**Background**

A maker of petrol garden tools needs a small carburettor for its two-stroke brush cutters of 25 to 50 cc, which run at up to 9,000 rpm. Operators swing the tool through every attitude, leave it for weeks and then start it by hand. The carburettor will come from a supplier of cast and turned engine fittings.

**Goals**

- Run in any attitude, with the tank up to 200 mm below, and deliver up to 1 kg of fuel an hour.
- After storage, clear the air from 300 mm of feed hose within ten presses of a thumb, without flooding the engine.
- Keep fuel out of a stopped engine with 1 bar in the feed.
- Open fully within 17 mm of cable travel and close unaided, with 2 to 15 N felt at the cable. Survive a 100 N pull at full throttle.
- Let a dealer set idle speed, idle mixture and full-load mixture with screwdrivers from one side. Settings must hold under vibration.

**Constraints**

- Engine side: an insulating spacer with a 14.3 mm port, two M5 screws 31 mm apart and level with its centre, and a 2.8 mm hole to the crankcase 10.8 mm above it. Beside the spacer, 15 mm of depth is free for the linkage.
- Air side: a filter housing with a 19 mm opening and its own choke.
- Hoses of 3 mm bore to two tank ports; a 50 N tug must not pull out a hose fitting. The cable ends in a 3 mm nipple.
- At most 34 mm between the mounting faces, 65 mm high and 130 g.
- Petrol and oil mix; the body reaches 80 °C.
- 200,000 a year, at a factory cost of at most 8 euros.
- The supplier drills no deeper than 14 diameters, and assembles by hand.

The designer's answer:

**What the engine and the operator ask**

1. At 60% filling, a 25 cc engine at 9,000 rpm draws 2.25 l/s of air and a 50 cc engine 4.5 l/s. Fuel at 1 kg/h is about 0.37 cm³/s, or 2.5 mm³ per revolution. Lifting petrol 200 mm takes 1.5 kPa.

**Fuel in every attitude**

2. A float bowl meters only while it is upright. I use a diaphragm instead: air pushes it toward a 22 mm fuel chamber as the engine empties it, and it opens the inlet needle through a lever.

3. Without a pump, the throat's 0.6 kPa at 25 cc lifts petrol only about 80 mm. An electric pump needs a supply that the tool lacks. The crankcase hole drives a second diaphragm, 10 mm across: a mean movement of 0.05 mm over 78 mm² displaces 4 mm³, against the 2.5 needed. Its two valve flaps are cut in the same 0.25 mm sheet.

4. Side by side along the bore, pump and chamber need 22 + 10 mm plus three 2 mm lands, 38 mm against the 34 allowed; across it, the same 38 mm would widen a body that is 30 mm wide there. So the pump lies above the air bore and the chamber below it.

5. The throat is 9.5 mm. At 2.25 l/s, air passes its 71 mm² at 32 m/s, which gives 0.6 kPa. An 11 mm throat gives 0.34 kPa, too little for the inlet valve below.

**Shutting off and metering the fuel**

6. The metering spring has 0.2 mm wire and 8 working coils, and is compressed from 7.2 to 4.4 mm, giving about 0.28 N. It acts 2.4 mm from the pivot and the needle 3.4 mm, so 0.2 N closes the 1.2 mm seat: 0.2 / 1.13 mm² is 1.7 bar. A 1.6 mm seat opens just below 1 bar. The diaphragm has 5.6 mm of leverage and about 196 mm² of working area, so it needs 0.6 kPa, less about a quarter when 0.4 bar of pump pressure helps the needle open.

7. Two screw needles set the mixture. A 1.1 mm jet would lie 15 diameters deep from the outer face, so the jets are 1.3 and 1.4 mm, about 13 diameters deep with the drill point, and the needles' tapers do the metering. At 1.25 turns open, the low needle's 2° half angle leaves 0.09 mm² and the high needle's 7° leaves 0.32 mm². One idle port lies on the engine side of the closed plate; two more are uncovered as it opens.

8. A polyester disc of 0.2 mm in each fuel outlet closes against air from the bore. Both outlets use the same disc.

**Priming without flooding**

9. A primer that squirts fuel into the bore floods the engine if pressed too often. My bulb sucks fuel through the chamber and sends the surplus back to the tank. An umbrella and duckbill in one bought valve control both directions. The suction passage starts in the chamber's roof, so air leaves first. The bulb is 18 mm across and holds about 2.5 cm³; hose and chamber hold 2.1 + 1.4.

**A throttle between two mounting screws**

10. A level shaft would run through both mounting holes, and an upright one through the pump and the chamber. Slanted 26°, the 5 mm shaft bore clears the holes by 1.5 mm of metal; at the edge of one spot face 0.7 mm remains.

11. The cable pulls a swivel 12.8 mm from the axis. Over 71° it moves 2 × 12.8 × sin 35.5° = 14.9 mm; a 15 mm arm would need 17.4. Wide open, the lever meets an arm on the pump cover with about 110 N. The arm's root sees 110 × 5 / 18 mm³, about 31 MPa.

12. The return spring has 0.7 mm wire and is fitted 115° wound: 206,000 × 0.0118 × 2.01 / 155 mm gives 31.5 N mm at idle, and about 51 wide open. Wound only 95°, it would give 26 N mm at idle, too little for the 2 N asked at the cable once its ends have seated.

**Making 200,000 a year**

- **Body and pump cover:** die-cast aluminium A380. Each 10 cm³ of zinc instead would add 39 g, and the body alone holds more than that. Chambers, channels and thick places are cored; the body's sealing faces get stock for milling. The body is impregnated and leak-tested.
- **Levers, retainer, throttle plate, diaphragm plate and metering cover:** stamped, each in one thickness.
- **Shaft, swivel, needles, barbs and valve seats:** turned. Pressed brass pieces have a collar or flange as depth stop.
- **Idle screw and button:** cold headed.
- **Gaskets, pump diaphragm and check discs:** die cut. A gasket and a diaphragm, 1.25 mm together, are squeezed into each 1.2 mm joint.
- **Metering diaphragm:** hot-formed coated fabric.
- **Bulb:** moulded polyurethane. Its 1.4 mm flange is squeezed into a 1.2 mm groove.
- **Inlet needle:** square brass bar, so fuel passes its flats, with a moulded fluoro-rubber tip.
- **Springs:** coiled wire.
- **Bought:** screws, washer, pivot pin, E-clips, purge valve, screen and welch plug.

**Assembly**

1. Press the inlet barb, the nozzle and the check seat with their discs, and the plug into the body.
2. Rivet the lever to the shaft and clip in the swivel. Place the return spring, insert the shaft and wind it; add clip, plate and locked screw.
3. Fit screen, pump diaphragm, gasket, and the cover with its barb and purge valve. Two cast pins let the cover go on one way only and place the throttle stops.
4. Fit bulb, retainer and two M4 screws.
5. Fit metering spring, then lever with needle and pin; hold the pin with washer and screw.
6. Fit metering gasket, diaphragm, cover and four M2.5 screws.
7. Fit the three adjusters with their springs and set them on a flow bench.

**Check against the brief**

- **Any attitude, 200 mm lift, 1 kg/h:** to be tested. No part relies on gravity.
- **Ten presses:** to be tested. If a press moves half the bulb, three fill hose and chamber. The bulb must point up, or air stays in the chamber. Whether operators always prime it so is open, to be asked of the buyer; if not, the suction passage must start elsewhere.
- **No flooding by priming:** met; the surplus returns to the tank.
- **1 bar shut-off:** met by calculation, 1.7 bar; each lever is set to a gauge.
- **Cable travel:** met, 14.9 of 17 mm.
- **Cable pull of 2 to 15 N:** not yet shown at idle. If the cable pulls square to its arm, a spring wound 95° would start at 2.0 N, and I would expect 1.8 N once its ends have seated. Wound 115°, it gives 1.8 × 115 / 95 = 2.2 N at idle, and at least 3.5 N wide open, or up to 12 N there if the cable is square at idle. Wide open its wire is stressed about 12% more than at 95°, so its fatigue life has to be checked; so has the pull at idle, which clears 2 N by only 9% and rests on my expected 1.8 N. If it falls short, the spring needs thicker wire. Closing unaided against the cable's drag is to be tested.
- **100 N pull:** to be tested. The stop arm has ample reserve, 31 MPa against a yield of about 160, and the shaft sees about 145 MPa at its bearing, but its flat with the plate screw's hole is the weakest section. Bending there has to be worked out first; if it yields, the shaft must keep more metal.
- **Adjusting from one side:** met; all three heads face the same way. Holding under vibration, by springs under the heads, is to be tested.
- **Engine, filter, hose and cable connections:** met: 14.3 mm bore, 5.5 mm holes 31 mm apart, 2.8 mm pulse hole 10.8 mm up, 19 mm inlet, 4 and 4.4 mm barbs for the 3 mm hoses, 3.2 mm nipple seat. Wide open, the throttle plate reaches about 1 mm into the spacer's port.
- **Linkage depth:** met; it sweeps 11.3 mm past the engine face, of 15 allowed.
- **Hose tug:** met by calculation. The loosest press fit, 0.011 mm, holds some 370 N against 50, so roughness and heat may take six sevenths.
- **Length and height:** met, 30 of 34 and about 58 of 65 mm.
- **Mass:** estimated at 109 g, to be weighed.
- **80 °C:** the shaft loses 0.02 of its 0.16 mm end play, so it stays free. Rubber and fabric in hot fuel are to be tested.
- **Drilling depth:** met, about 13 diameters at the jets.
- **8 euros:** not costed. Cored castings, cast pins, shared discs and shared needle springs serve it. Pieces and hand assembly have to be priced before release.

Two more weak spots remain. The shaft has 0.06 mm of play, and 0.09 at the loosest tolerances, which leaks some air; its effect on the idle mixture has to be measured, and the shaft fitted closer if that is too great. The low jet must be held to ±0.01 mm, because each 0.01 mm moves the slender needle's seat by 0.14 mm.

design.py (build123d, millimetres) builds the pieces and their assembly, and ends with product, the parts list, where each made piece names the folder of its shop programs. Its other words: bodies: what moves as one, the first standing still; joins: how the copies of a body hold; joints: a tree, each at 0 in the pose drawn; after: joints that move first; holds_by: the pair that keeps a setting, or hand, or load; stops: copies that meet at the end of a range; followers: pushed along until they touch; springs: their two ends; order: each copy with the way it comes from, and how far; show: about six seconds of the product at work; stands: false if it is held, hung or bolted down; mounted: what a wall, door or bench holds; pushed: stays until it is moved on; slings: cloth or cord fast to two bodies; part_of: the larger machine; limbs: a latch, tab or flap that bends as part of its piece; yearly: how many are made in a year; spec: the ratings, loads, sizes and flows of such a product; tolerances: datums, sizes and fits that matter, by piece. Part 1 of 2:

FILE: design.py
"""Diaphragm carburettor with purge bulb, for a two-stroke brush cutter.

The fixed pieces are built about the middle of the engine face: y runs up the air bore, z toward the bulb.
"""
from collections import namedtuple
from math import cos, radians, sin, tan

from build123d import *


X, Y, Z = Vector(1, 0, 0), Vector(0, 1, 0), Vector(0, 0, 1)
UP = (Align.CENTER, Align.CENTER, Align.MIN)
SUB = Mode.SUBTRACT

# Body
LENGTH, TOP, BOTTOM, LEFT = 30, 14, -15, -15.5
MOUNT_PITCH, MOUNT_D, MOUNT_CHAMFER = 31, 5.5, 6.5
EAR_X, FRONT_EAR, REAR_EAR, WAIST = 20.3, 11.1, 21.1, 18
POCKET_X, SIDE_DRAFT = 9.5, 3
BORE_D, BORE_DEPTH = 14.3, 14.3
VENTURI_D, THROAT_Y, INLET_D = 9.5, (19, 22.4), 19.05
MOUNT_LEAD, BORE_CHAMFER = 7.5, 0.3
MOUNT_MOUTHS = [Plane((s * MOUNT_PITCH / 2, y, 0), z_dir=way) for y, way in ((-0.5, Y), (LENGTH + 0.5, -Y)) for s in (-1, 1)]
PULSE_D, PULSE_Z = 2.8, 10.8
BOSS_X, BOSS_R, BOSS_MARK = 19.5, 3.6, ((7.7, -12), 2.8)
PRESS, LEAD_IN, UNREAMED = 0.04, 0.15, 0.5  # greatest interference of the brass pieces (H7/u8), chamfer of a reamed mouth, room under a reamer's tip
CORE_PINS = [((14.2, 8), 3.6, 8.5), ((-11.6, 7), 3, 5), ((7.3, 27), 2.6, 6), ((-5.8, 27), 2.6, 6)]  # place, diameter and depth in the metering face
CORE_POCKET, CORE_DEPTH = [(-9.6, 22.6, 2), (-1.6, 22.6, 1), (-1.6, 19.6, 1.5), (4.4, 19.6, 1.5), (4.4, 27.6, 2), (-9.6, 27.6, 2)], 4.5  # in the pump face

# Throttle, measured along the slanted shaft from the middle of the bore
SLANT, SHAFT_Y, SHAFT_BORE, SHAFT_D = 26, 6.5, 5, 4.94
FLANK = 16.2
CLIP_SEAT, SPOT_D, COLLAR_D, END_PLAY = -18.5, 8.5, 6.2, 0.08  # the play each way is less than the plate's, so that collar and clip take the thrust
LEVER_AT, LEVER_T, DIE_ROLL = 21.8, 1.5, 0.3
TENON_D, TENON_FLATS, TENON_PLAY, RIVET_RIM, RIVET_H = 4.4, 3.6, 0.02, 0.3, 0.4
GROOVE_D, GROOVE_W, CLIP_T = 3.2, 0.65, 0.6  # for E-clips DIN 6799 3.2
PLATE_T, PLATE_AXES, PLATE_HOLE, IDLE_ANGLE, TRAVEL = 0.5, (7.04, 7.4), 3, 19, 71
PLATE_SCREW_D, PLATE_SEAT = 2.5, SHAFT_D / 2 - 2.8  # the flat leaves a full diameter of thread
SWIVEL_AT, SWIVEL_D, SWIVEL_H, SWIVEL_STEM, SWIVEL_TURN = (-9.2, 8.9), 7.6, 4.6, 4, 25
CABLE_SLOT, NIPPLE_D, NIPPLE_Z = (2, 3.6), 3.2, 2.5
LEVER_OUTLINE = [(7.6, 11.7, 0.8), (-22.7, 15.9, 5.1), (5.8, -14.3, 0.8), (7.6, -14.2, 0.8), (7.4, -9.5, 3),
                 (3.9, -7, 2.5), (5.1, -3.2, 3), (3.6, 3.6, 6)]
COIL_R, COIL_WIRE, COIL_PITCH, COIL_TURNS, COIL_PRELOAD = 3.8, 0.7, 0.73, 6.25, 115
COIL_LEGS, COIL_TOES, COIL_BEND = (5, 5.25), (2.6, 3.1), 0.8  # to the body, to the lever
SHAFT = Plane((0, SHAFT_Y, 0), Y, (cos(radians(SLANT)), 0, sin(radians(SLANT))))

# Pump side
GASKET_GAP, FILM_T, GASKET_T = 1.2, 0.25, 1  # on both sides a diaphragm and a hard fibre gasket, which gives 5%, fill this gap
SET_BACK = 0.2  # the pump stack stays behind both mounting faces
PUMP_OUTLINE = [(LEFT, SET_BACK, 0.8), (11.2, SET_BACK, 0.8), (11.2, 11.8, 1), (14.5, 14, 1), (14.5, LENGTH - SET_BACK, 1), (LEFT, LENGTH - SET_BACK, 1)]
PUMP_AT, PUMP_R, PUMP_DEPTH = (4.3, 8.3), 5, 2
PULSE_PORT, INLET_PORT, PUMP_PORT, PURGE_PORT, PORT_D = (-0.4, 2.7), (-8, 9.2), (-5, 9.2), (7.2, 18.5), 1.8
DOWELS, DOWEL_HOLE, DOWEL_PLAY, DOWEL_H = [(-5, 3), (-12.7, 26.5)], 2.5, 0.08, 2.8  # cast pins locate the pump stack, one way round only
FLAP_W, FLAP_SLOT, FLAP_ROOT, CHANNEL_W = 3.4, 0.8, 3, 2.2
WELL_D, SCREEN_D, SCREEN_Z = 6.2, 5, 11.5
COVER_Z, COVER_PARTING, COVER_STEP, COVER_TOP = TOP + GASKET_GAP, 16.3, 17.3, 22.9
BULB_AT, TOP_SCREW_OFFSET, TOP_SCREW_HOLE = Vector(-1.6, 15), Vector(10.3, 10.8), 4.5
TOP_SCREWS = [BULB_AT - TOP_SCREW_OFFSET, BULB_AT + TOP_SCREW_OFFSET]
RETAINER_T, RETAINER_R, RETAINER_END, RETAINER_HOLE = 1.5, 14.3, 3.9, 18.3
BULB_R, BULB_RISE, VALVE_R = 9, 8.4, 5
BULB_WALL, BULB_FLANGE, BULB_BEAD = 0.9, (10.6, 1.4), (9.9, 0.25)
BULB_SEAT, BULB_GROOVE = 1.2, (7.9, 11.2)  # the retainer squeezes the flange into this groove
VALVE_STEM, VALVE_NECK, VALVE_PRELOAD, RETURN_ROOM = 3.3, 1.8, 0.2, (2.6, 2.2)  # the bead of the stem snaps into the return room
SUCTION_WAY, SUCTION_R, SUCTION_SLANT = (Vector(PURGE_PORT) - BULB_AT).normalized(), (3.4, 5.2), 12  # from under the umbrella to the purge channel
INLET_Z, INLET_TUBE, INLET_OUT = 9.4, 3.5, 12.1
RETURN_AT, RETURN_TUBE, RETURN_OUT = Vector(-20, 13.5, 18.4), 3.3, 13.3
BARB_SHANK, BARB_COLLAR = 4.5, (4.6, 0.8)

# Adjusters
ARM_X, ARM_Y, ARM_TOP, ARM_BOTTOM = (23.6, 28.3), (7.4, 20, 23.9), 21.7, 13.1
IDLE_AT, IDLE_SPRING, IDLE_LENGTH = Vector(ARM_X[1], 13.2, 17.9), (1, 7.7, 6.4), 18.4  # spring: wire, outside, fitted
IDLE_HEAD, IDLE_CONE, IDLE_THREAD = (7.8, 3), 2.6, 15.3
NEEDLE_Y, NEEDLE_Z, NEEDLE_PITCH = (14.6, 21.4), -9.3, 0.5  # low, high
NEEDLE_SPRING, NEEDLE_HEAD, NEEDLE_SLOT = (0.9, 6.4, 5.9), (5.6, 3.4), (1.5, 1.6)
JET_X, GALLERY_D, NEEDLE_TURNS = 6.4, 2.5, 1.25  # both needles are set so many turns off their seats
LOW_JET, HIGH_JET = (1.3, 2), (1.4, 7)  # bore and the needle's half angle: 0.09 and 0.32 mm2 as set
LOW_JET_BAND = [-0.01, 0.01]  # the low jet is a gauged hole, so that its slender needle seats before its spring is solid
NEEDLE_TAPER, NEEDLE_LEAD = (-1.2, 0.8), 0.3  # ends of the taper from where it seats, and the chamfer that leads it into its jet

# Metering side
METER_AT, METER_SIZE, METER_SCREW_PITCH, METER_SCREW_HOLE = Vector(1, 15), (27, 29.4), (22, 24), 2.9
METER_SCREWS = [METER_AT + p.position for p in GridLocations(*METER_SCREW_PITCH, 2, 2)]
METER_COVER_T, DIAPHRAGM_Z = 0.8, BOTTOM - GASKET_GAP  # the diaphragm's dry face
CHAMBER_R, FLOOR, DOME, VENT = 11, -11.4, (19.4, 1.2), ((0, 6), 1.5)
CONVOLUTION, STROKE = (5.4, 10.4, 0.7), 0.8  # inner and outer radius and height of the diaphragm's slack fold
DISC_D, DISC_T, BUTTON_D, BUTTON_HEAD, BUTTON_SQUEEZE = 9.5, 0.4, 2, (4.4, 0.6), 0.05
ROCKER = Pos(METER_AT) * Rot(0, 0, 160)  # x runs from the button to the inlet needle
SPRING_ARM, PIVOT_ARM, NEEDLE_ARM = 3.2, 5.6, 9
ROCKER_Z, ROCKER_T, ROCKER_W, PIN_D, PIN_L = FLOOR - 1.65, 0.4, 3.2, 1.5, 8
PIN_PROUD, PIN_HOLE, EAR_R, EAR_POCKET, WASHER_T = 0.15, PIN_D + 0.12, 1.5, 2.9, 0.3
PIN_Z = FLOOR + PIN_D / 2 - PIN_PROUD
METER_SPRING = (0.2, 2.8, 4.4)
SEAT_Z, SEAT_D, NEEDLE_BORE, NEEDLE_BAR = -3, 1.2, 3.2, 2.2
NEEDLE_BOSS, NEEDLE_SPOT = 4.8, (5, 0.3)  # boss round the needle's bore; diameter of its spot face and depth in the floor
INLET_NEEDLE = (ROCKER * Pos(NEEDLE_ARM, 0)).position
PIN_SCREW = (ROCKER * Pos(PIVOT_ARM, 5.6)).position
IDLE_POCKET, IDLE_PORTS, PLUG = Vector(2.5, 11), (7.7, 9.1, 10.6), (8.5, 0.8)
NOZZLE_AT, NOZZLE_SEAT, CHECK_AT, CHECK_SEAT = Vector(1.2, NEEDLE_Y[1], FLOOR), 5.9, Vector(9.2, NEEDLE_Y[0], -13.8), 2.1  # flange and height of the seat
CAGE_D, CAGE_FLANGE, CAGE_BORE, CAGE_ROOM, CAGE_MOUTH, CAGE_LIP = 4, (4.8, 0.4), 1.2, 3.1, 2.4, 0.35  # both check valves
CHECK_T, CHECK_LIFT = 0.2, 0.35
LIFT = -DIAPHRAGM_Z + METER_COVER_T + 2.1

# A hole from its mouth: depth at full diameter, drill point, thread as (diameter, pitch, depth), reamed or not.
Bore = namedtuple("Bore", "name at along d depth point thread reamed", defaults=(118, None, False))


def link(name, port, face, way, d):
    """A slanted drilling from the pump chamber to a port, which passes behind the sealing land."""
    run, slope, start = Vector(port) - Vector(PUMP_AT), radians(30), 1.8
    return Bore(name, Vector(*PUMP_AT, face) + run.normalized() * start, run.normalized() * cos(slope) + way * sin(slope), d, (run.length - start) / cos(slope))


def jet(y, d, depth):
    """Thread, gallery and seat of a mixture needle, in line."""
    mouth = Vector(BOSS_X, y, NEEDLE_Z)
    return [Bore("needle thread", mouth, -X, 3.5, 7.8, thread=(4, NEEDLE_PITCH, 7)),
            Bore("needle gallery", mouth, -X, GALLERY_D, BOSS_X - JET_X - (GALLERY_D - d) / 2 / tan(radians(59))),
            Bore("jet", Vector(JET_X, y, NEEDLE_Z), -X, d, depth)]


BODY_BORES = [
    Bore("pulse hole", Vector(0, 0, PULSE_Z), Y, PULSE_D, 4),
    *[Bore("mounting hole", Vector(s * MOUNT_PITCH / 2, y, 0), way, MOUNT_D, 14) for y, way in ((0, Y), (LENGTH, -Y)) for s in (-1, 1)],
    *[Bore("pump cover screw", p + Z * TOP, -Z, 3.3, 7.9, thread=(4, 0.7, 6.8)) for p in TOP_SCREWS],
    *[Bore("metering cover screw", p + Z * BOTTOM, Z, 2.05, 5.6, thread=(2.5, 0.45, 4.8)) for p in METER_SCREWS],
    Bore("shaft bore", SHAFT.origin + SHAFT.z_dir * FLANK, -SHAFT.z_dir, SHAFT_BORE, FLANK - CLIP_SEAT + 1, reamed=True),
]
BODY_PASSAGES = [
    Bore("spring anchor", SHAFT.from_local_coords((-COIL_R, COIL_LEGS[0], FLANK)), -SHAFT.z_dir, 0.9, 2.8),
    *[Bore("dowel hole", Vector(*p, TOP), -Z, DOWEL_HOLE, 2.2) for p in DOWELS],
    Bore("pulse port", Vector(*PULSE_PORT, TOP), -Z, PORT_D, TOP - PULSE_Z),
    *[Bore("fuel port", Vector(*p, TOP), -Z, PORT_D, TOP - INLET_Z) for p in (INLET_PORT, PUMP_PORT)],
    Bore("screen seat", INLET_NEEDLE + Z * TOP, -Z, SCREEN_D, TOP - SCREEN_Z, 180),
    Bore("screen well", INLET_NEEDLE + Z * SCREEN_Z, -Z, SCREEN_D - 1, 1.5),
    Bore("needle feed", INLET_NEEDLE + Z * SCREEN_Z, -Z, 2, SCREEN_Z - SEAT_Z - 2),
    Bore("purge passage", Vector(*PURGE_PORT, TOP), -Z, 1.5, TOP + 0.5),
    Bore("purge passage", Vector(*PURGE_PORT, FLOOR), Z, 1.5, 0.5 - FLOOR),  # it starts where the chamber's air gathers
    Bore("pin screw", PIN_SCREW + Z * FLOOR, Z, 1.6, 4.9, thread=(2, 0.4, 4.2)),
    Bore("inlet needle bore", INLET_NEEDLE + Z * FLOOR, Z, NEEDLE_BORE, SEAT_Z - FLOOR, 180),
    Bore("inlet needle seat", INLET_NEEDLE + Z * SEAT_Z, Z, SEAT_D, 2.5),
    Bore("nozzle seat", NOZZLE_AT, Z, CAGE_D, 8.6, reamed=True),
    Bore("check seat", CHECK_AT, Z, CAGE_D, 3.8, 180, reamed=True),
    Bore("high feed", Vector(JET_X + 1.7, NEEDLE_Y[1], FLOOR), Z, 1.2, NEEDLE_Z - FLOOR),
    *[Bore("idle port", Vector(IDLE_POCKET.X, y, NEEDLE_Z + 0.7), Z, 0.8, 2.1) for y in IDLE_PORTS],
]
BODY_CROSS_HOLES = [
    *jet(NEEDLE_Y[0], LOW_JET[0], JET_X - IDLE_POCKET.X - 0.5),
    *jet(NEEDLE_Y[1], HIGH_JET[0], JET_X - NOZZLE_AT.X - 1),
    Bore("inlet barb seat", Vector(LEFT, INLET_PORT[1], INLET_Z), X, INLET_TUBE, BARB_SHANK + UNREAMED, reamed=True),
    Bore("fuel inlet", Vector(LEFT, INLET_PORT[1], INLET_Z), X, 2, INLET_PORT[0] - LEFT),
    link("pump link", PUMP_PORT, TOP, -Z, 1.5),
]
COVER_BORES = [
    *[Bore("screw hole", p + Z * COVER_TOP, -Z, TOP_SCREW_HOLE, COVER_TOP - COVER_Z + 0.5) for p in TOP_SCREWS],
    Bore("valve seat", BULB_AT + Z * COVER_TOP, -Z, VALVE_STEM, VALVE_NECK + 0.5),
    Bore("suction port", BULB_AT + SUCTION_WAY * SUCTION_R[0] + Z * COVER_TOP, (SUCTION_WAY * tan(radians(SUCTION_SLANT)) - Z).normalized(), 1.1, 7.3),
    Bore("pulse port", Vector(*PULSE_PORT, COVER_Z), Z, PORT_D, 3.5),
    link("pulse link", PULSE_PORT, COVER_Z, Z, 1.2),
    Bore("return barb seat", RETURN_AT, X, RETURN_TUBE, BARB_SHANK + UNREAMED, reamed=True),
    Bore("return passage", RETURN_AT, X, 2, BULB_AT.X - RETURN_AT.X - 0.8),
    Bore("idle screw", IDLE_AT, -X, 3.3, 7, thread=(4, 0.7, 6.2)),
]


def outline(corners):
    """A face from (x, y) corners, of which those with a third number are rounded by it."""
    with BuildSketch() as sketch:
        Polygon(*[c[:2] for c in corners], align=None)
        for x, y, r in (c for c in corners if len(c) == 3):
            fillet(sketch.vertices().sort_by_distance((x, y, 0))[0], r)
    face = sketch.face()
    return face if face.normal_at().Z > 0 else -face


def turned(profile):
    """A solid of revolution about z from (radius, z) corners."""
    with BuildPart() as part:
        with BuildSketch(Plane.XZ):
            add(outline(profile))
        revolve(axis=Axis.Z)
    return part.part


def drafted(corners, height, angle, edge=0):
    """A prism that narrows away from z = 0, upward or downward; edge rounds its far face."""
    with BuildPart() as part:
        extrude(outline(corners), amount=abs(height))
        draft(part.faces().sort_by(Axis.Z)[1:-1], Plane.XY, angle)
        if edge:
            fillet(part.edges().group_by(Axis.Z)[-1], edge)
    return part.part if height > 0 else part.part.mirror(Plane.XY)


def drilled(bores):
    """The room that drills and taps leave."""
    rooms = []
    for b in bores:
        r, tip = b.d / 2, b.depth + round(b.d / 2 / tan(radians(b.point / 2)), 4)
        mouth = [(b.thread[0] / 2, -0.2), (b.thread[0] / 2, b.thread[2]), (r, b.thread[2])] if b.thread else [(r, -0.2)]
        if b.reamed:
            mouth = [(r + LEAD_IN, -0.2), (r + LEAD_IN, 0), (r, LEAD_IN)]
        rooms.append(Plane(b.at, z_dir=b.along) * turned([(0, -0.2), *mouth, (r, b.depth), (0, tip)]))
    return rooms


def channel(start, end):
    """The outline of a cast channel between two ports."""
    run = Vector(end) - Vector(start)
    with BuildSketch() as sketch:
        with Locations(Vector(start) + run / 2):
            SlotCenterToCenter(run.length, CHANNEL_W, rotation=X.get_signed_angle(run, Z))
    return sketch.sketch


def diamond(middle_r, end_r):
    """The outline round the bulb and its two screws, as corners with radii."""
    reach = TOP_SCREW_OFFSET.length
    lean = (middle_r - end_r) / reach
    along, across = TOP_SCREW_OFFSET / reach, Z.cross(TOP_SCREW_OFFSET) / reach
    tip, side = along * (middle_r / lean), across * (middle_r / (1 - lean**2) ** 0.5)
    return [(p.X, p.Y, r) for p, r in ((tip, end_r), (side, middle_r), (-tip, end_r), (-side, middle_r))]


def flap_slot(x, y, wider=0):
    """The corners of the U that frees a valve flap over the port at x, y; one arm may be wider, to uncover a port beside it."""
    a, b, root = FLAP_W / 2, FLAP_W / 2 + FLAP_SLOT, y + FLAP_ROOT
    return [(x - b, root, 0.35), (x - b, y - b, b - 0.1), (x + b + wider, y - b, b - 0.1), (x + b + wider, root, 0.35),
            (x + a, root, 0.35), (x + a, y - a, a - 0.1), (x - a, y - a, a - 0.1), (x - a, root, 0.35)]


def meter_outline(r, tabs=False):
    """The corners of metering cover and diaphragm, rounded by r; the gasket has two tabs besides."""
    w, h = METER_SIZE[0] / 2, METER_SIZE[1] / 2
    ears = [c for a, b in ((-11.6, -7.4), (2.4, 7.8)) for c in ((w, a, 0.5), (19.4, a, 1.2), (19.4, b, 1.2), (w, b, 0.5))]
    return [(-w, -h, r), (w, -h, r), *(ears if tabs else []), (w, h, r), (-w, h, r)]

def body_casting(stock=0.0):
    """The body as it leaves the die; stock lies on the four sealing faces."""
    top, bottom = TOP + stock, BOTTOM - stock
    left = [(LEFT, top), (LEFT, 4.4), (-EAR_X, 4, 3.6)]
    front = [(-EAR_X, -1.1, 4.8), (-14.3, -13.4), (-14.1, bottom),
             (14.5, bottom), (14.7, -12.6, 5), (EAR_X, -1.1, 4.8), (EAR_X, 4.4, 4), (15.7, 4.8, 1.2), (11.2, TOP - 0.1), (11.2, top)]
    rear = [(-EAR_X, -4.2, 4.4), (-13, -4.9, 1.5), (-13, bottom),
            (15.5, bottom), (15.5, -4.9, 1), (EAR_X, -4.2, 4.4), (EAR_X, 3.6, 3), (17.7, 4.4, 1), (14.5, 10.8), (14.5, top)]
    with BuildPart() as part:
        with BuildSketch(Plane.XZ.offset(stock)):
            add(outline(left + front))
        extrude(amount=-(WAIST + stock))
        with BuildSketch(Plane.XZ.offset(-WAIST)):
            add(outline(left + rear))
        extrude(amount=-(LENGTH - WAIST + stock))
        with BuildSketch(Plane.XY.offset(top)):
            Polygon((10, 11.8), *[c[:2] for c in PUMP_OUTLINE[2:4]], (14.5, REAR_EAR), (10, REAR_EAR), align=None)
        extrude(amount=-4 - stock)
        for side, x, lean, low, high in ((1, POCKET_X, 0, -9.4, 11.5), (-1, -POCKET_X - 1.5, 1.3, -11.5, 10.5)):  # pockets between the ears
            with Locations(Plane.YZ.offset(x + 12 * side)):
                add(drafted([(FRONT_EAR, low, 1.7), (REAR_EAR, low, 1.7), (REAR_EAR, high, 1.7), (FRONT_EAR + lean, high, 1.7)], -12 * side, SIDE_DRAFT, edge=0.8), mode=SUB)
        with Locations(Plane.YZ.offset(POCKET_X - 0.5)):  # needle boss
            add(drafted([(3.6, bottom - 1), (25.6, bottom - 1), (25.6, NEEDLE_Z), (NEEDLE_Y[1], -8.2), (4.6, -8.2, 1)], BOSS_X - POCKET_X + 0.5, SIDE_DRAFT, edge=0.3))
        with Locations(*[Plane((BOSS_X, y, NEEDLE_Z), z_dir=-X) for y in NEEDLE_Y]):
            Cone(BOSS_R - 0.1, BOSS_R + 0.4, BOSS_X - POCKET_X + 0.5, align=UP)
        split(bisect_by=Plane.XY.offset(bottom))
        with Locations(Plane((BOSS_X, *BOSS_MARK[0]), z_dir=-X)):  # round recess in the needle boss
            Cone(BOSS_MARK[1] / 2, BOSS_MARK[1] / 2 - 0.1, 0.2, align=UP, mode=SUB)
        with Locations(Plane((POCKET_X - 0.5, 18.5, 6), z_dir=X)):  # blind boss
            add(turned([(0, 0), (3.1, 0), (2.8, 6, 1.3), (0, 6)]))

        throat, mouth = VENTURI_D / 2 - 0.25, INLET_D / 2
        with BuildSketch() as air:  # cored bore, diffuser and inlet bell
            with BuildLine():
                Polyline((mouth - 0.1, LENGTH - 1), (mouth + 0.05, LENGTH + 0.5), (0, LENGTH + 0.5), (0, -0.5), (BORE_D / 2 - 0.2, -0.5),
                         (BORE_D / 2 - 0.8, BORE_DEPTH), (throat, THROAT_Y[0]), (throat + 0.18, THROAT_Y[1]))
                RadiusArc((throat + 0.18, THROAT_Y[1]), (mouth - 0.1, LENGTH - 1), 7)
            make_face()
        revolve(axis=Axis.Y, mode=SUB)
        with Locations(*MOUNT_MOUTHS):  # cored leads of the mounting holes
            Cone(MOUNT_D / 2 - 0.25, MOUNT_D / 2 - 0.55, MOUNT_LEAD, align=UP, mode=SUB)
        with Locations(*[Plane(p + Z * (TOP + 0.5), z_dir=-Z) for p in TOP_SCREWS]):  # cored leads of the top screws
            Cone(1.45, 1, 7.5, align=UP, mode=SUB)
        with Locations(Plane((LEFT, INLET_PORT[1], INLET_Z), z_dir=X)):  # cored lead of the inlet
            Cone(1.45, 1.1, BARB_SHANK, align=UP, mode=SUB)
        for place, d, depth in CORE_PINS:  # thick places are cored out
            with Locations((*place, BOTTOM - 0.5)):
                Cone(d / 2, d / 2 - 0.07 * depth, depth + 0.5, align=UP, mode=SUB)
        with Locations((0, 0, TOP + 0.5)):
            add(drafted(CORE_POCKET, -CORE_DEPTH - 0.5, 6), mode=SUB)

        with Locations((*PUMP_AT, TOP)):  # wet side of the pump
            add(turned([(0, -PUMP_DEPTH), (PUMP_R - 1.6, -PUMP_DEPTH, 1.5), (PUMP_R, 0), (PUMP_R + 0.05, 0.5), (0, 0.5)]), mode=SUB)
        with Locations(Plane(INLET_NEEDLE + Z * (TOP + 0.5), z_dir=-Z)):  # well of the outlet flap, and the cored lead of the screen's seat
            Cone(WELL_D / 2, WELL_D / 2 - 0.2, 1.6, align=UP, mode=SUB)
            Cone(1.8, 1.45, 4.2, align=UP, mode=SUB)

        with Locations(METER_AT + Z * (BOTTOM - 0.5)):  # metering chamber
            Cone(CHAMBER_R + 0.05, CHAMBER_R - 0.25, FLOOR - BOTTOM + 0.5, align=UP, mode=SUB)
        with Locations(CHECK_AT + Z * (FLOOR - CHECK_AT.Z)):  # pad for the idle check valve
            add(drafted([(-3.3, -3.3, 3.3), (3.5, -3.3), (3.5, 3.3), (-3.3, 3.3, 3.1)], CHECK_AT.Z - FLOOR, 4))
        ear_x, ear_y = EAR_R + 0.6, ROCKER_W / 2 + 1.3
        with Locations(ROCKER * Pos(PIVOT_ARM, 0, FLOOR)):  # pocket for the lever's ears
            add(drafted([(-ear_x, -ear_y, 0.8), (ear_x, -ear_y, 0.8), (ear_x, ear_y, 0.8), (-ear_x, ear_y, 0.8)], EAR_POCKET, 6), mode=SUB)
        with Locations(INLET_NEEDLE + Z * FLOOR):  # boss that guides the inlet needle all round
            Cone(NEEDLE_BOSS / 2, NEEDLE_BOSS / 2 + 0.2, EAR_POCKET, align=UP)
        with Locations(ROCKER * Pos(PIVOT_ARM, 0, FLOOR)):
            Box(PIN_D + 0.1, PIN_L + 0.2, PIN_D - PIN_PROUD, align=UP, mode=SUB)
        with Locations(ROCKER * Pos(SPRING_ARM, 0, FLOOR)):
            Cone(1.85, 1.5, ROCKER_Z + ROCKER_T + METER_SPRING[2] - FLOOR, align=UP, mode=SUB)
        with Locations(IDLE_POCKET + Z * FLOOR):
            Cone(4, 3.65, NEEDLE_Z + 0.7 - FLOOR, align=UP, mode=SUB)
    return part.part


def make_body():
    with BuildPart() as part:
        add(body_casting())
        with Locations(Plane(Vector(), z_dir=Y)):
            Cylinder(BORE_D / 2, BORE_DEPTH, align=UP, mode=SUB)
            Cylinder(VENTURI_D / 2, LENGTH, align=UP, mode=SUB)
            Cone(BORE_D / 2 + BORE_CHAMFER, BORE_D / 2 - BORE_CHAMFER, 2 * BORE_CHAMFER, align=UP, mode=SUB)
        with Locations(*[Plane((s * MOUNT_PITCH / 2, 0, 0), z_dir=Y) for s in (-1, 1)]):
            Cone(MOUNT_CHAMFER / 2, 0, MOUNT_CHAMFER / 2, align=UP, mode=SUB)
        with Locations(SHAFT.offset(FLANK), Plane(SHAFT.offset(CLIP_SEAT).origin, z_dir=-SHAFT.z_dir)):  # spot faces
            Cylinder(SPOT_D / 2, 6, align=UP, mode=SUB)
        with Locations(IDLE_POCKET + Z * FLOOR):
            Cylinder(PLUG[0] / 2, PLUG[1], align=UP, mode=SUB)
        with Locations(INLET_NEEDLE + Z * BOTTOM):  # spot face of the inlet needle's bore
            Cylinder(NEEDLE_SPOT[0] / 2, FLOOR - BOTTOM + NEEDLE_SPOT[1], align=UP, mode=SUB)
        for room in drilled(BODY_BORES + BODY_PASSAGES + BODY_CROSS_HOLES):
            add(room, mode=SUB)
    return part.part


def cover_casting():
    """The pump cover as it leaves the die."""
    (inner, outer), (front, beam, back), (boss_x, boss_y, boss_z) = ARM_X, ARM_Y, RETURN_AT
    (lip, rim), pin = BULB_GROOVE, (DOWEL_HOLE - DOWEL_PLAY) / 2
    arm = [(inner, beam, 2), (inner, front, 0.6), (outer, front, 0.6), (outer, beam + 0.8, 1), (inner, back, 3)]
    return_boss = [(boss_x, boss_y - 3.6), (-10, boss_y - 3.6), (-10, boss_y + 3.6), (boss_x, boss_y + 3.6)]
    with BuildPart() as part:
        with Locations((0, 0, COVER_PARTING)):
            add(drafted(PUMP_OUTLINE, COVER_STEP - COVER_PARTING, 5))
            add(drafted(PUMP_OUTLINE, COVER_Z - COVER_PARTING, 5))
            add(drafted(return_boss, boss_z - COVER_PARTING, 3.5))
            add(drafted(return_boss, COVER_Z - COVER_PARTING, 5))
            add(drafted([*arm, (8, back), (8, 16.5), (11.9, 16.5), (11.9, beam, 2.5)], ARM_TOP - COVER_PARTING, 2, edge=0.35))  # arm for the idle screw
            add(drafted([*arm, (16.5, back, 0.6), (16.5, beam, 0.6)], ARM_BOTTOM - COVER_PARTING, 2.7))  # its underside stops the throttle wide open
        with BuildSketch(Plane.YZ.offset(inner - 1)):
            add(outline([(front - 0.2, COVER_PARTING), (front + 2.1, ARM_BOTTOM, 4), (IDLE_AT.Y, ARM_BOTTOM), (IDLE_AT.Y, 11), (front - 0.2, 11)]))
        extrude(amount=7, mode=SUB)
        with Locations(Plane(RETURN_AT + X * 0.2, z_dir=X)):
            Cylinder(3.2, 9, align=UP)
        with Locations(BULB_AT + Z * COVER_STEP):
            add(drafted(diamond(RETAINER_R - 0.7, RETAINER_END - 0.6), COVER_TOP - COVER_STEP, 2))
        with Locations((0, 0, COVER_STEP)):  # sloping roofs over the pump chamber and the purge channel
            add(drafted([(0.6, 0.6), (10.8, 0.6), (10.8, 12), (0.6, 12)], 2.8, 48))
            add(drafted([(6, 14.2), (14.2, 14.2), (14.2, 23), (6, 23)], 2.6, 48))
        with Locations((*PULSE_PORT, COVER_STEP)):  # boss over the pulse port
            add(turned([(0, 0), (2.2, 0), (1.9, 2.4, 0.5), (0, 2.4)]))
        with Locations(*[Plane((*p, COVER_Z), z_dir=-Z) for p in DOWELS]):
            add(turned([(0, 0), (pin, 0), (pin, DOWEL_H - 0.5), (pin - 0.3, DOWEL_H), (0, DOWEL_H)]))

        with Locations(BULB_AT + Z * COVER_TOP):  # groove of the bulb, round the seat of the valve
            add(turned([(lip - 0.15, 0), (lip, -BULB_SEAT, 0.2), (rim, -BULB_SEAT, 0.3), (rim + 0.15, 0)]), mode=SUB)
        with Locations(BULB_AT + Z * COVER_Z):  # return room, which the gasket closes
            Cone(*RETURN_ROOM, COVER_TOP - VALVE_NECK - COVER_Z, align=UP, mode=SUB)
        with Locations(*[Plane(p + Z * COVER_TOP, z_dir=-Z) for p in TOP_SCREWS]):  # cored leads of the screw holes
            Cone(TOP_SCREW_HOLE / 2 - 0.4, TOP_SCREW_HOLE / 2 - 0.8, 4.5, align=UP, mode=SUB)
        with Locations((*PUMP_AT, COVER_Z)):  # dry side of the pump
            add(turned([(0, 0), (PUMP_R, 0), (PUMP_R - 2.2, 1.1, 2), (0, 1.1)]), mode=SUB)
        for start, end in ((INLET_PORT, INLET_NEEDLE), (PURGE_PORT, BULB_AT + SUCTION_WAY * SUCTION_R[1])):
            with BuildSketch(Plane.XY.offset(COVER_Z)):
                add(channel(start, end))
            extrude(amount=1, taper=10, mode=SUB)
    return part.part


def make_pump_cover():
    with BuildPart() as part:
        add(cover_casting())
        for room in drilled(COVER_BORES):
            add(room, mode=SUB)
    return part.part


def cut_sheet(corners, thickness, holes=(), windows=(), roll=0):
    """A flat piece with round holes, given as (place, diameter), and windows, given by their corners; blanking rolls its upper edge."""
    with BuildPart() as part:
        with BuildSketch():
            add(outline(corners))
            for place, d in holes:
                with Locations(place):
                    Circle(d / 2, mode=SUB)
            for window in windows:
                add(outline(window), mode=SUB)
        extrude(amount=thickness)
        if roll:
            fillet(part.faces().sort_by(Axis.Z)[-1].outer_wire().edges(), roll)
    return part.part


# Flat pieces: outline, thickness, holes, windows
PUMP_HOLES = [*[(p, TOP_SCREW_HOLE) for p in TOP_SCREWS], *[(p, DOWEL_HOLE) for p in DOWELS], (PULSE_PORT, PORT_D), (PURGE_PORT, PORT_D)]
METER_HOLES = [(p - METER_AT, METER_SCREW_HOLE) for p in METER_SCREWS]
INLET_SLOT = flap_slot(*INLET_PORT, wider=1.2)
PUMP_DIAPHRAGM = PUMP_OUTLINE, FILM_T, PUMP_HOLES, [INLET_SLOT, flap_slot(INLET_NEEDLE.X, INLET_NEEDLE.Y)]
PUMP_GASKET = PUMP_OUTLINE, GASKET_T, [*PUMP_HOLES, (PUMP_AT, 2 * PUMP_R), (INLET_NEEDLE, PORT_D)], [INLET_SLOT[:4]]
METER_DIAPHRAGM = meter_outline(0.8), FILM_T, [*METER_HOLES, ((0, 0), BUTTON_D)], []
METER_GASKET = meter_outline(0.8, tabs=True), GASKET_T, [*METER_HOLES, ((0, 0), 2 * CHAMBER_R)], []
METER_COVER = meter_outline(2.2)
RETAINER = diamond(RETAINER_R, RETAINER_END), RETAINER_T, [((0, 0), RETAINER_HOLE), *[(p - BULB_AT, TOP_SCREW_HOLE) for p in TOP_SCREWS]], []
DISC_HOLES = [((0, 0), BUTTON_D + 0.1), *[(p.position, 1.6) for p in PolarLocations(3, 6)]]


def make_pump_diaphragm():
    return cut_sheet(*PUMP_DIAPHRAGM)


def make_pump_gasket():
    return cut_sheet(*PUMP_GASKET)


def make_metering_gasket():
    return cut_sheet(*METER_GASKET)


def make_retainer():
    return cut_sheet(*RETAINER, roll=DIE_ROLL)


def make_bulb():
    (flange_r, flange_t), (bead_r, bead_h), inside = BULB_FLANGE, BULB_BEAD, BULB_R - BULB_WALL
    with BuildPart() as part:
        for r, mode in ((BULB_R, Mode.ADD), (inside, SUB)):
            if mode == SUB:
                Cylinder(flange_r, flange_t, align=UP)
                add(turned([(bead_r - bead_h, 0), (bead_r - 0.1, -bead_h), (bead_r + 0.1, -bead_h), (bead_r + bead_h, 0)]))
                with Locations((0, 0, BULB_RISE + inside - 1)):  # finger pad
                    add(turned([(0, 0), (3.1, 0), (3, 2.05, 0.25), (0.9, 2.05), (0.7, 1.9), (0, 1.9)]))
            with BuildSketch(Plane.XZ):
                with BuildLine():
                    Polyline((0, BULB_RISE + r - 0.15), (0, 0), (r + 0.05, 0), (r - 0.15, BULB_RISE))
                    RadiusArc((r - 0.15, BULB_RISE), (0, BULB_RISE + r - 0.15), 0.15 - r)
                make_face()
            revolve(axis=Axis.Z, mode=mode)
    return part.part


def make_purge_valve():
    """A thin umbrella whose rim presses round the suction port, and a knife-slit duckbill to the return."""
    stem, bead, root, lip, slit = VALVE_STEM / 2 + 0.08, -VALVE_NECK, -VALVE_NECK - 1.2, 0.3, 0.01
    with BuildPart() as part:
        with BuildSketch(Plane.YZ):
            Polygon((-1.2, root), (-lip, root - 1.6), (-lip, root - 2), (lip, root - 2), (lip, root - 1.6), (1.2, root), align=None)
        extrude(amount=stem, both=True)
        Cylinder(1.4, 12, mode=Mode.INTERSECT)
        add(turned([(0, root), (1.5, root), (2.05, bead - 0.3), (2.05, bead), (stem, bead), (stem, 0), (2.2, 0), (2.3, 0.9, 0.2), (4.7, -VALVE_PRELOAD),
                    (VALVE_R, -VALVE_PRELOAD), (VALVE_R, 0.03), (2, 1.5, 4), (0, 1.5)]))
        with BuildSketch(Plane.YZ):  # the lips touch; their slit is drawn as a hair line
            Polygon((-0.8, 1.5), (-0.8, root), (-slit, root - 1.5), (-slit, root - 2), (slit, root - 2), (slit, root - 1.5), (0.8, root), (0.8, 1.5), align=None)
        add(extrude(amount=1, both=True, mode=Mode.PRIVATE) & Cylinder(0.75, 12, mode=Mode.PRIVATE), mode=SUB)
    return part.part


def barb_profile(tube, out, ridges, ridge_d, ridge_length):
    """The outside of a hose barb from its tip to the end of its shank, for 3 mm hose."""
    r, corners = (tube + PRESS) / 2, [(tube / 2 - 0.1, out)]
    for k in range(1, ridges + 1):
        z = out - k * ridge_length
        corners += [(ridge_d / 2, z + 0.2 + ridge_d / 2 - r), (ridge_d / 2, z + ridge_d / 2 - r), (r, z)]
    collar, high = BARB_COLLAR[0] / 2, BARB_COLLAR[1]
    return corners + [(r, high + collar - r), (collar, high), (collar, 0), (r, 0), (r, 0.4 - BARB_SHANK), (r - 0.2, -BARB_SHANK)]


INLET_BARB, RETURN_BARB, BARB_BORE = barb_profile(INLET_TUBE, INLET_OUT, 1, 4.4, 3.5), barb_profile(RETURN_TUBE, RETURN_OUT, 3, 4, 2.6), 1.8


def make_barb(profile):
    return turned([(BARB_BORE / 2, profile[0][1]), *profile, (BARB_BORE / 2, profile[-1][1])])


def make_inlet_barb():
    return make_barb(INLET_BARB)


def make_return_barb():
    return make_barb(RETURN_BARB)


def convolution(low, high):
    """The ring between two heights of the diaphragm's fold, which bulges toward the fuel."""
    inner, outer, height = CONVOLUTION
    with BuildPart() as part:
        with BuildSketch(Plane.XZ):
            with BuildLine():
                for z in (low, high):
                    SagittaArc((inner, z), (outer, z), height)
                for r in (inner, outer):
                    Line((r, low), (r, high))
            make_face()
        revolve(axis=Axis.Z)
    return part.part


def make_metering_diaphragm():
    with BuildPart() as part:
        add(cut_sheet(*METER_DIAPHRAGM))
        add(convolution(-1, 0), mode=SUB)
        add(convolution(0, FILM_T))
    return part.part


def make_diaphragm_plate():
    with BuildPart() as part:
        with BuildSketch():
            Circle(DISC_D / 2)
            for place, d in DISC_HOLES:
                with Locations(place):
                    Circle(d / 2, mode=SUB)
        extrude(amount=DISC_T)
    return part.part


def make_button():
    """A rivet through diaphragm and plate; its upset end works the metering lever."""
    (head_d, head_h), r, grip = BUTTON_HEAD, BUTTON_D / 2, FILM_T - BUTTON_SQUEEZE + DISC_T
    tip = ROCKER_Z - DIAPHRAGM_Z - BUTTON_SQUEEZE
    return turned([(0, -head_h), (head_d / 2, -head_h, 0.25), (head_d / 2, 0), (r, 0), (r, grip), (r + 0.4, grip), (r + 0.4, tip, 0.6), (0, tip)])


def make_metering_cover():
    (d, h), t = DOME, METER_COVER_T
    with BuildPart() as part:
        add(cut_sheet(METER_COVER, t, METER_HOLES))
        for z, mode in ((t, Mode.ADD), (0, SUB)):
            with Locations((0, 0, z)):
                Cone(d / 2 + h, d / 2, h, align=UP, mode=mode)
        with Locations(VENT[0]):
            Cylinder(VENT[1] / 2, 3 * h, align=UP, mode=SUB)
    return part.part


ROCKER_OUTLINE = [(-1.3, -ROCKER_W / 2, 1.2), (NEEDLE_ARM + 0.7, -ROCKER_W / 2, 0.3), (NEEDLE_ARM + 0.7, -0.65, 0.2), (NEEDLE_ARM - 1, -0.65, 0.6)]
ROCKER_OUTLINE += [(x, -y, r) for x, y, r in ROCKER_OUTLINE[::-1]]
DIMPLE = (1, 0.35)

def make_metering_lever():
    """A pad for the button, a dimple for the spring, two ears for the pin and a fork for the needle; the pad is bent to a gauge after fitting, here drawn as set"""
    t, half, pin = ROCKER_T, ROCKER_W / 2, PIN_Z - ROCKER_Z
    with BuildPart() as part:
        with BuildSketch(Plane.YZ.offset(PIVOT_ARM)):
            add(outline([(-half - 2 * t, 5), (-half - 2 * t, 0, 2 * t), (half + 2 * t, 0, 2 * t), (half + 2 * t, 5),
                         (half + t, 5), (half + t, t, t), (-half - t, t, t), (-half - t, 5)]))
        extrude(amount=EAR_R, both=True)
        with BuildSketch(Plane.XZ):
            with Locations((PIVOT_ARM, 0)):
                RectangleRounded(2 * EAR_R, 2 * (pin + EAR_R), EAR_R - 0.1)
            with Locations((PIVOT_ARM, pin)):
                Circle(PIN_HOLE / 2, mode=SUB)
        extrude(amount=ROCKER_W, both=True, mode=Mode.INTERSECT)
        add(cut_sheet(ROCKER_OUTLINE, t))
        for z, mode in ((t, Mode.ADD), (0, SUB)):
            with Locations((SPRING_ARM, 0, z)):
                Cone(DIMPLE[0] / 2 + DIMPLE[1], DIMPLE[0] / 2, DIMPLE[1], align=UP, mode=mode)
    return part.part


NECK, SEAT_CONE, TIP_BASE, TIP_ANCHOR = 0.75, 35, 0.5, (1.2, 1.2)
NECK_Z = ROCKER_Z + ROCKER_T - NECK
NEEDLE_END = SEAT_Z - NECK_Z - TIP_BASE - (1 - SEAT_D / 2) / tan(radians(SEAT_CONE))
INLET_NEEDLE_PROFILE = [(0.75, -0.5), (1, -0.25), (1, 0), (0.5, 0), (0.5, NECK), (1, NECK), (1, 3), (1.6, 3.6), (1.6, NEEDLE_END - 0.55), (1.05, NEEDLE_END)]


def make_needle_tip():
    """The rubber cone that seals the inlet, with its anchor in the needle."""
    r, depth = TIP_ANCHOR[0] / 2, TIP_ANCHOR[1]
    point = TIP_BASE + 0.7 / tan(radians(SEAT_CONE))
    return turned([(0, -depth), (r, -depth), (r, 0), (1, 0), (1, TIP_BASE), (0.3, point), (0, point)])


def make_inlet_needle():
    """Square bar, so that fuel passes its flats."""
    with BuildPart() as part:
        add(turned([(0, INLET_NEEDLE_PROFILE[0][1]), *INLET_NEEDLE_PROFILE, (0, NEEDLE_END)]))
        Box(NEEDLE_BAR, NEEDLE_BAR, 40, mode=Mode.INTERSECT)
        with Locations((0, 0, NEEDLE_END)):
            add(make_needle_tip(), mode=SUB)
    return part.part


NOZZLE_FEED, NOZZLE_GROOVE = NEEDLE_Z - FLOOR, (0.5, 1.5)
LIP_R, LIP_Z = CAGE_ROOM / 2 + CAGE_LIP, CHECK_T + CHECK_LIFT
ROLLED_LIP = [(LIP_R, LIP_Z + CAGE_LIP, CAGE_LIP), (CAGE_MOUTH / 2, LIP_Z + CAGE_LIP), (CAGE_MOUTH / 2, LIP_Z), (CAGE_ROOM / 2, LIP_Z)]
CHECK_OUTLINE = [(p.position.X, p.position.Y, 0.3) for p in PolarLocations(1.8, 3)]


def cage_profile(seat):
    """The outside of a check valve, from its flange to the foot of its lip."""
    r, flange = (CAGE_D + PRESS) / 2, CAGE_FLANGE[0] / 2
    return [(flange, -CAGE_FLANGE[1]), (flange, 0), (r, 0), (r, seat - 0.3), (LIP_R, seat)]


def cage(seat, lip):
    """A flanged plug with a flat seat; its lip is rolled in over the disc."""
    return turned([(0, -CAGE_FLANGE[1]), *cage_profile(seat), *[(r, seat + z, *more) for r, z, *more in lip], (CAGE_ROOM / 2, seat), (0, seat)])


NOZZLE_BORES = [Bore("seat", Z * NOZZLE_SEAT, -Z, CAGE_BORE, NOZZLE_SEAT - NOZZLE_FEED + 0.7), Bore("cross hole", Vector(CAGE_D / 2 - NOZZLE_GROOVE[0], 0, NOZZLE_FEED), -X, CAGE_BORE, CAGE_D)]


def make_main_nozzle(lip=ROLLED_LIP):
    """Fuel enters the groove and the cross hole, and lifts the disc off its seat."""
    with BuildPart() as part:
        add(cage(NOZZLE_SEAT, lip))
        with BuildSketch(Plane.XY.offset(NOZZLE_FEED)):
            Circle(CAGE_D)
            Circle(CAGE_D / 2 - NOZZLE_GROOVE[0], mode=SUB)
        extrude(amount=NOZZLE_GROOVE[1] / 2, both=True, mode=SUB)
        for room in drilled(NOZZLE_BORES):
            add(room, mode=SUB)
    return part.part


def make_check_seat(lip=ROLLED_LIP):
    with BuildPart() as part:
        add(cage(CHECK_SEAT, lip))
        Cylinder(CAGE_BORE / 2, 3 * CHECK_SEAT, mode=SUB)
    return part.part


def make_check_disc():
    """Three lobes guide it and stop under the lip; fuel passes its flats."""
    return cut_sheet(CHECK_OUTLINE, CHECK_T)


def shaft_profile(end):
    """The turned outline of the throttle shaft from the clip's end to its tenon."""
    r, groove = SHAFT_D / 2, CLIP_SEAT - CLIP_T - END_PLAY
    return [(r - 0.3, groove - 1.2), (r, groove - 0.9), (r, groove), (GROOVE_D / 2, groove), (GROOVE_D / 2, groove + GROOVE_W), (r, groove + GROOVE_W),
            (r, FLANK + END_PLAY), (COLLAR_D / 2, FLANK + END_PLAY), (COLLAR_D / 2, LEVER_AT), (TENON_D / 2, LEVER_AT), (TENON_D / 2, end)]


def shaft_blank(end):
    """The shaft before its tenon is riveted over."""
    profile = shaft_profile(end)
    with BuildPart() as part:
        add(turned([(0, profile[0][1]), *profile, (0, end)]))
        with Locations((PLATE_SEAT - SHAFT_D / 2, 0, 0)):
            Box(SHAFT_D, 2 * SHAFT_D, BORE_D + 0.1, mode=SUB)
        with Locations(*[(s * (TENON_FLATS / 2 + 1), 0, LEVER_AT) for s in (-1, 1)]):
            Box(2, TENON_D, 5, align=UP, mode=SUB)
        Cylinder(PLATE_SCREW_D / 2, 2 * SHAFT_D, rotation=(0, 90, 0), mode=SUB)
    return part.part


def tenon(grow):
    with BuildSketch() as sketch:
        Circle(TENON_D / 2 + grow)
        Rectangle(TENON_FLATS + 2 * grow, 2 * TENON_D, mode=Mode.INTERSECT)
    return sketch.sketch


def make_throttle_shaft():
    with BuildPart() as part:
        add(shaft_blank(LEVER_AT + LEVER_T))
        with BuildSketch(Plane.XY.offset(LEVER_AT + LEVER_T)):
            add(tenon(RIVET_RIM))
        extrude(amount=RIVET_H)
        fillet(part.edges().group_by(Axis.Z)[-1], 0.25)
    return part.part


def make_throttle_plate():
    with BuildPart() as part:
        with BuildSketch():
            Ellipse(*PLATE_AXES)
            Circle(PLATE_HOLE / 2, mode=SUB)
        extrude(amount=PLATE_T)
    return part.part


LEVER_HOLES = [(SWIVEL_AT, SWIVEL_STEM + 0.15)]


def make_throttle_lever():
    with BuildPart() as part:
        add(cut_sheet(LEVER_OUTLINE, LEVER_T, LEVER_HOLES, roll=DIE_ROLL))
        with BuildSketch():
            add(tenon(TENON_PLAY), rotation=IDLE_ANGLE)
        extrude(amount=LEVER_T, mode=SUB)
    return part.part


SWIVEL_GROOVE = -LEVER_T - 0.1 - GROOVE_W
SWIVEL_PROFILE = [(SWIVEL_STEM / 2 - 0.2, SWIVEL_GROOVE - 1.2), (SWIVEL_STEM / 2, SWIVEL_GROOVE - 1), (SWIVEL_STEM / 2, SWIVEL_GROOVE), (GROOVE_D / 2, SWIVEL_GROOVE),
                  (GROOVE_D / 2, SWIVEL_GROOVE + GROOVE_W), (SWIVEL_STEM / 2, SWIVEL_GROOVE + GROOVE_W), (SWIVEL_STEM / 2, 0), (SWIVEL_D / 2, 0),
                  (SWIVEL_D / 2, SWIVEL_H - 0.25), (SWIVEL_D / 2 - 0.25, SWIVEL_H)]
NIPPLE_SEAT = Bore("nipple seat", Vector(SWIVEL_D / 2, 0, NIPPLE_Z), -X, NIPPLE_D, 3.6)


def make_swivel():
    with BuildPart() as part:
        add(turned([(0, SWIVEL_PROFILE[0][1]), *SWIVEL_PROFILE, (0, SWIVEL_H)]))
        with Locations((0, 0, SWIVEL_H - CABLE_SLOT[1])):
            Box(2 * SWIVEL_D, CABLE_SLOT[0], SWIVEL_H, align=UP, mode=SUB)
        add(drilled([NIPPLE_SEAT]), mode=SUB)
    return part.part


def make_return_spring():
    """A torsion coil with a toe in the body and a toe behind the lever's edge."""
    rise = COIL_PITCH * COIL_TURNS
    anchor, hook = Vector(-COIL_R, COIL_LEGS[0], 0), Vector(COIL_LEGS[1], -COIL_R, rise)
    with BuildPart() as part:
        with BuildLine() as wire:
            FilletPolyline(anchor - Z * COIL_TOES[0], anchor, (-COIL_R, 0, 0), radius=COIL_BEND)
            add(Helix(COIL_PITCH, rise, COIL_R, mode=Mode.PRIVATE).rotate(Axis.Z, 180))
            FilletPolyline((0, -COIL_R, rise), hook, hook + Z * COIL_TOES[1], radius=COIL_BEND)
        with BuildSketch(Plane(anchor - Z * COIL_TOES[0])):
            Circle(COIL_WIRE / 2)
        sweep(path=wire.wire(), transition=Transition.TRANSFORMED)
    return part.part


def cross_recess():
    """The corners of a cross recess for a size 2 driver, with straight walls"""
    return [(p.X, p.Y) for k in range(4) for c in ((2.3, -0.5), (2.3, 0.5), (0.9, 0.5), (0.5, 0.9)) for p in [Vector(c).rotate(Axis.Z, 90 * k)]]


IDLE_HEAD_PROFILE = [(IDLE_HEAD[0] / 2, 0, 0.3), (IDLE_HEAD[0] / 2, 1.9, 1.4), (2.4, IDLE_HEAD[1], 1), (0, IDLE_HEAD[1])]
RECESS_DEPTH = 1.9


def make_idle_screw():
    """M4, with a cone on which the throttle lever rests."""
    with BuildPart() as part:
        add(turned([(0, -IDLE_LENGTH), (0.2, -IDLE_LENGTH), (1.7, IDLE_CONE - IDLE_LENGTH), (2, IDLE_CONE + 0.5 - IDLE_LENGTH), (2, 0), *IDLE_HEAD_PROFILE]))
        with BuildSketch(Plane.XY.offset(IDLE_HEAD[1])):
            Polygon(*cross_recess(), align=None)
        extrude(amount=-RECESS_DEPTH, mode=SUB)
    return part.part


NEEDLE_SEATED = JET_X + NEEDLE_TURNS * NEEDLE_PITCH - BOSS_X - NEEDLE_SPRING[2]  # where the taper is as wide as the jet
NEEDLE_THREAD = (-11.5, -4)


def needle_profile(jet_d, taper):
    """The outside of a mixture needle from its tip to its head."""
    stem, head, (start, _) = GALLERY_D / 2 - 0.05, NEEDLE_HEAD[0] / 2, NEEDLE_THREAD
    (r, tip), root = [(jet_d / 2 + z * tan(radians(taper)), NEEDLE_SEATED + z) for z in NEEDLE_TAPER]
    point = [(r - NEEDLE_LEAD, tip - NEEDLE_LEAD), (r, tip), root]
    return [*point, (stem, NEEDLE_SEATED + 2.6), (stem, start), (1.6, start), (2, start + 0.4), (2, 0), (head, 0), (head, NEEDLE_HEAD[1] - 0.2), (head - 0.2, NEEDLE_HEAD[1])]


def mixture_needle(profile):
    with BuildPart() as part:
        add(turned([(0, profile[0][1]), *profile, (0, NEEDLE_HEAD[1])]))
        with Locations((0, 0, NEEDLE_HEAD[1] - NEEDLE_SLOT[1])):
            Box(2 * NEEDLE_HEAD[0], NEEDLE_SLOT[0], NEEDLE_HEAD[1], align=UP, mode=SUB)
    return part.part


def make_low_needle():
    return mixture_needle(needle_profile(*LOW_JET))


def make_high_needle():
    return mixture_needle(needle_profile(*HIGH_JET))


def coil(wire, outside, fitted):
    return turned([(outside / 2 - wire, 0), (outside / 2, 0), (outside / 2, fitted), (outside / 2 - wire, fitted)])


def make_idle_spring():
    return coil(*IDLE_SPRING)


def make_needle_spring():
    return coil(*NEEDLE_SPRING)


def make_metering_spring():
    return coil(*METER_SPRING)


def pan_screw(d, length, head_d, head_h):
    """ISO 7045."""
    with BuildPart() as part:
        add(turned([(0, -length), (0.4 * d, -length), (d / 2, 0.12 * d - length), (d / 2, 0), (head_d / 2, 0, 0.08 * d), (head_d / 2, 0.58 * head_h, 0.3 * d),
                    (0.4 * d, head_h, 1.3 * d), (0, head_h)]))
        with BuildSketch(Plane.XY.offset(head_h)):
            Polygon(*[(x * d / 4, y * d / 4) for x, y in cross_recess()], align=None)
        extrude(amount=-0.6 * head_h, mode=SUB)
    return part.part


def make_clip():
    """DIN 6799 3.2."""
    with BuildPart() as part:
        with BuildSketch():
            Circle(3.5)
            Circle(GROOVE_D / 2, mode=SUB)
            Polygon((0, -1.35), (1.2, -1.35), (4, -2.2), (4, 2.2), (1.2, 1.35), (0, 1.35), align=None, mode=SUB)
        extrude(amount=CLIP_T)
    return part.part


def make_screen():
    with BuildPart() as part:
        with BuildSketch():
            Circle(SCREEN_D / 2 + 0.05)
            with GridLocations(0.75, 0.75, 4, 4):  # mesh
                Rectangle(0.55, 0.55, mode=SUB)
        extrude(amount=0.2)
    return part.part


def rod(d, length):
    with BuildPart() as part:
        Cylinder(d / 2, length, align=UP)
    return part.part


def make_washer():
    """ISO 7089 M2."""
    return turned([(1.1, 0), (2.5, 0), (2.5, WASHER_T), (1.1, WASHER_T)])


FRAME = Pos(0, 0, LIFT)
THROTTLE = FRAME * SHAFT.location
PLATE = THROTTLE * Rot(0, 0, IDLE_ANGLE) * Pos(PLATE_SEAT, 0, 0) * Rot(0, -90, 0)
PLATE_SHIFT = (PLATE_T / 2 - PLATE_SEAT) * tan(radians(IDLE_ANGLE))  # it is centred in the bore before its screw is tightened
SWIVEL = THROTTLE * Pos(*SWIVEL_AT, LEVER_AT + LEVER_T + 0.05) * Rot(0, 0, SWIVEL_TURN)
COIL = THROTTLE * Pos(0, 0, FLANK + COIL_WIRE / 2 + 0.05)
OUTWARD, FLIP = Rot(0, 90, 0), Rot(0, 180, 0)
NEEDLES = [FRAME * Pos(BOSS_X, y, NEEDLE_Z) * OUTWARD for y in NEEDLE_Y]
IDLE = FRAME * Pos(IDLE_AT) * OUTWARD
BULB, METER = FRAME * Pos(BULB_AT), FRAME * Pos(METER_AT)
NOZZLE, CHECK = FRAME * Pos(NOZZLE_AT), FRAME * Pos(CHECK_AT)

if __name__ == "__main__":
    top_screw, cover_screw = pan_screw(4, 16, 8, 3.1), pan_screw(2.5, 6, 5, 2.1)
    needle_spring, clip, disc = make_needle_spring(), make_clip(), make_check_disc()
    assembly = Compound(children=[
        FRAME * make_body(),  # Body-1
        FRAME * Pos(LEFT, INLET_PORT[1], INLET_Z) * Rot(0, -90, 0) * make_inlet_barb(),  # Inlet barb-1
        FRAME * Pos(INLET_NEEDLE + Z * SCREEN_Z) * make_screen(),  # Screen-1
        FRAME * Pos(0, 0, TOP) * make_pump_diaphragm(),  # Pump diaphragm-1
        FRAME * Pos(0, 0, TOP + FILM_T) * make_pump_gasket(),  # Pump gasket-1
        FRAME * make_pump_cover(),  # Pump cover-1
        FRAME * Pos(RETURN_AT) * Rot(0, -90, 0) * make_return_barb(),  # Return barb-1
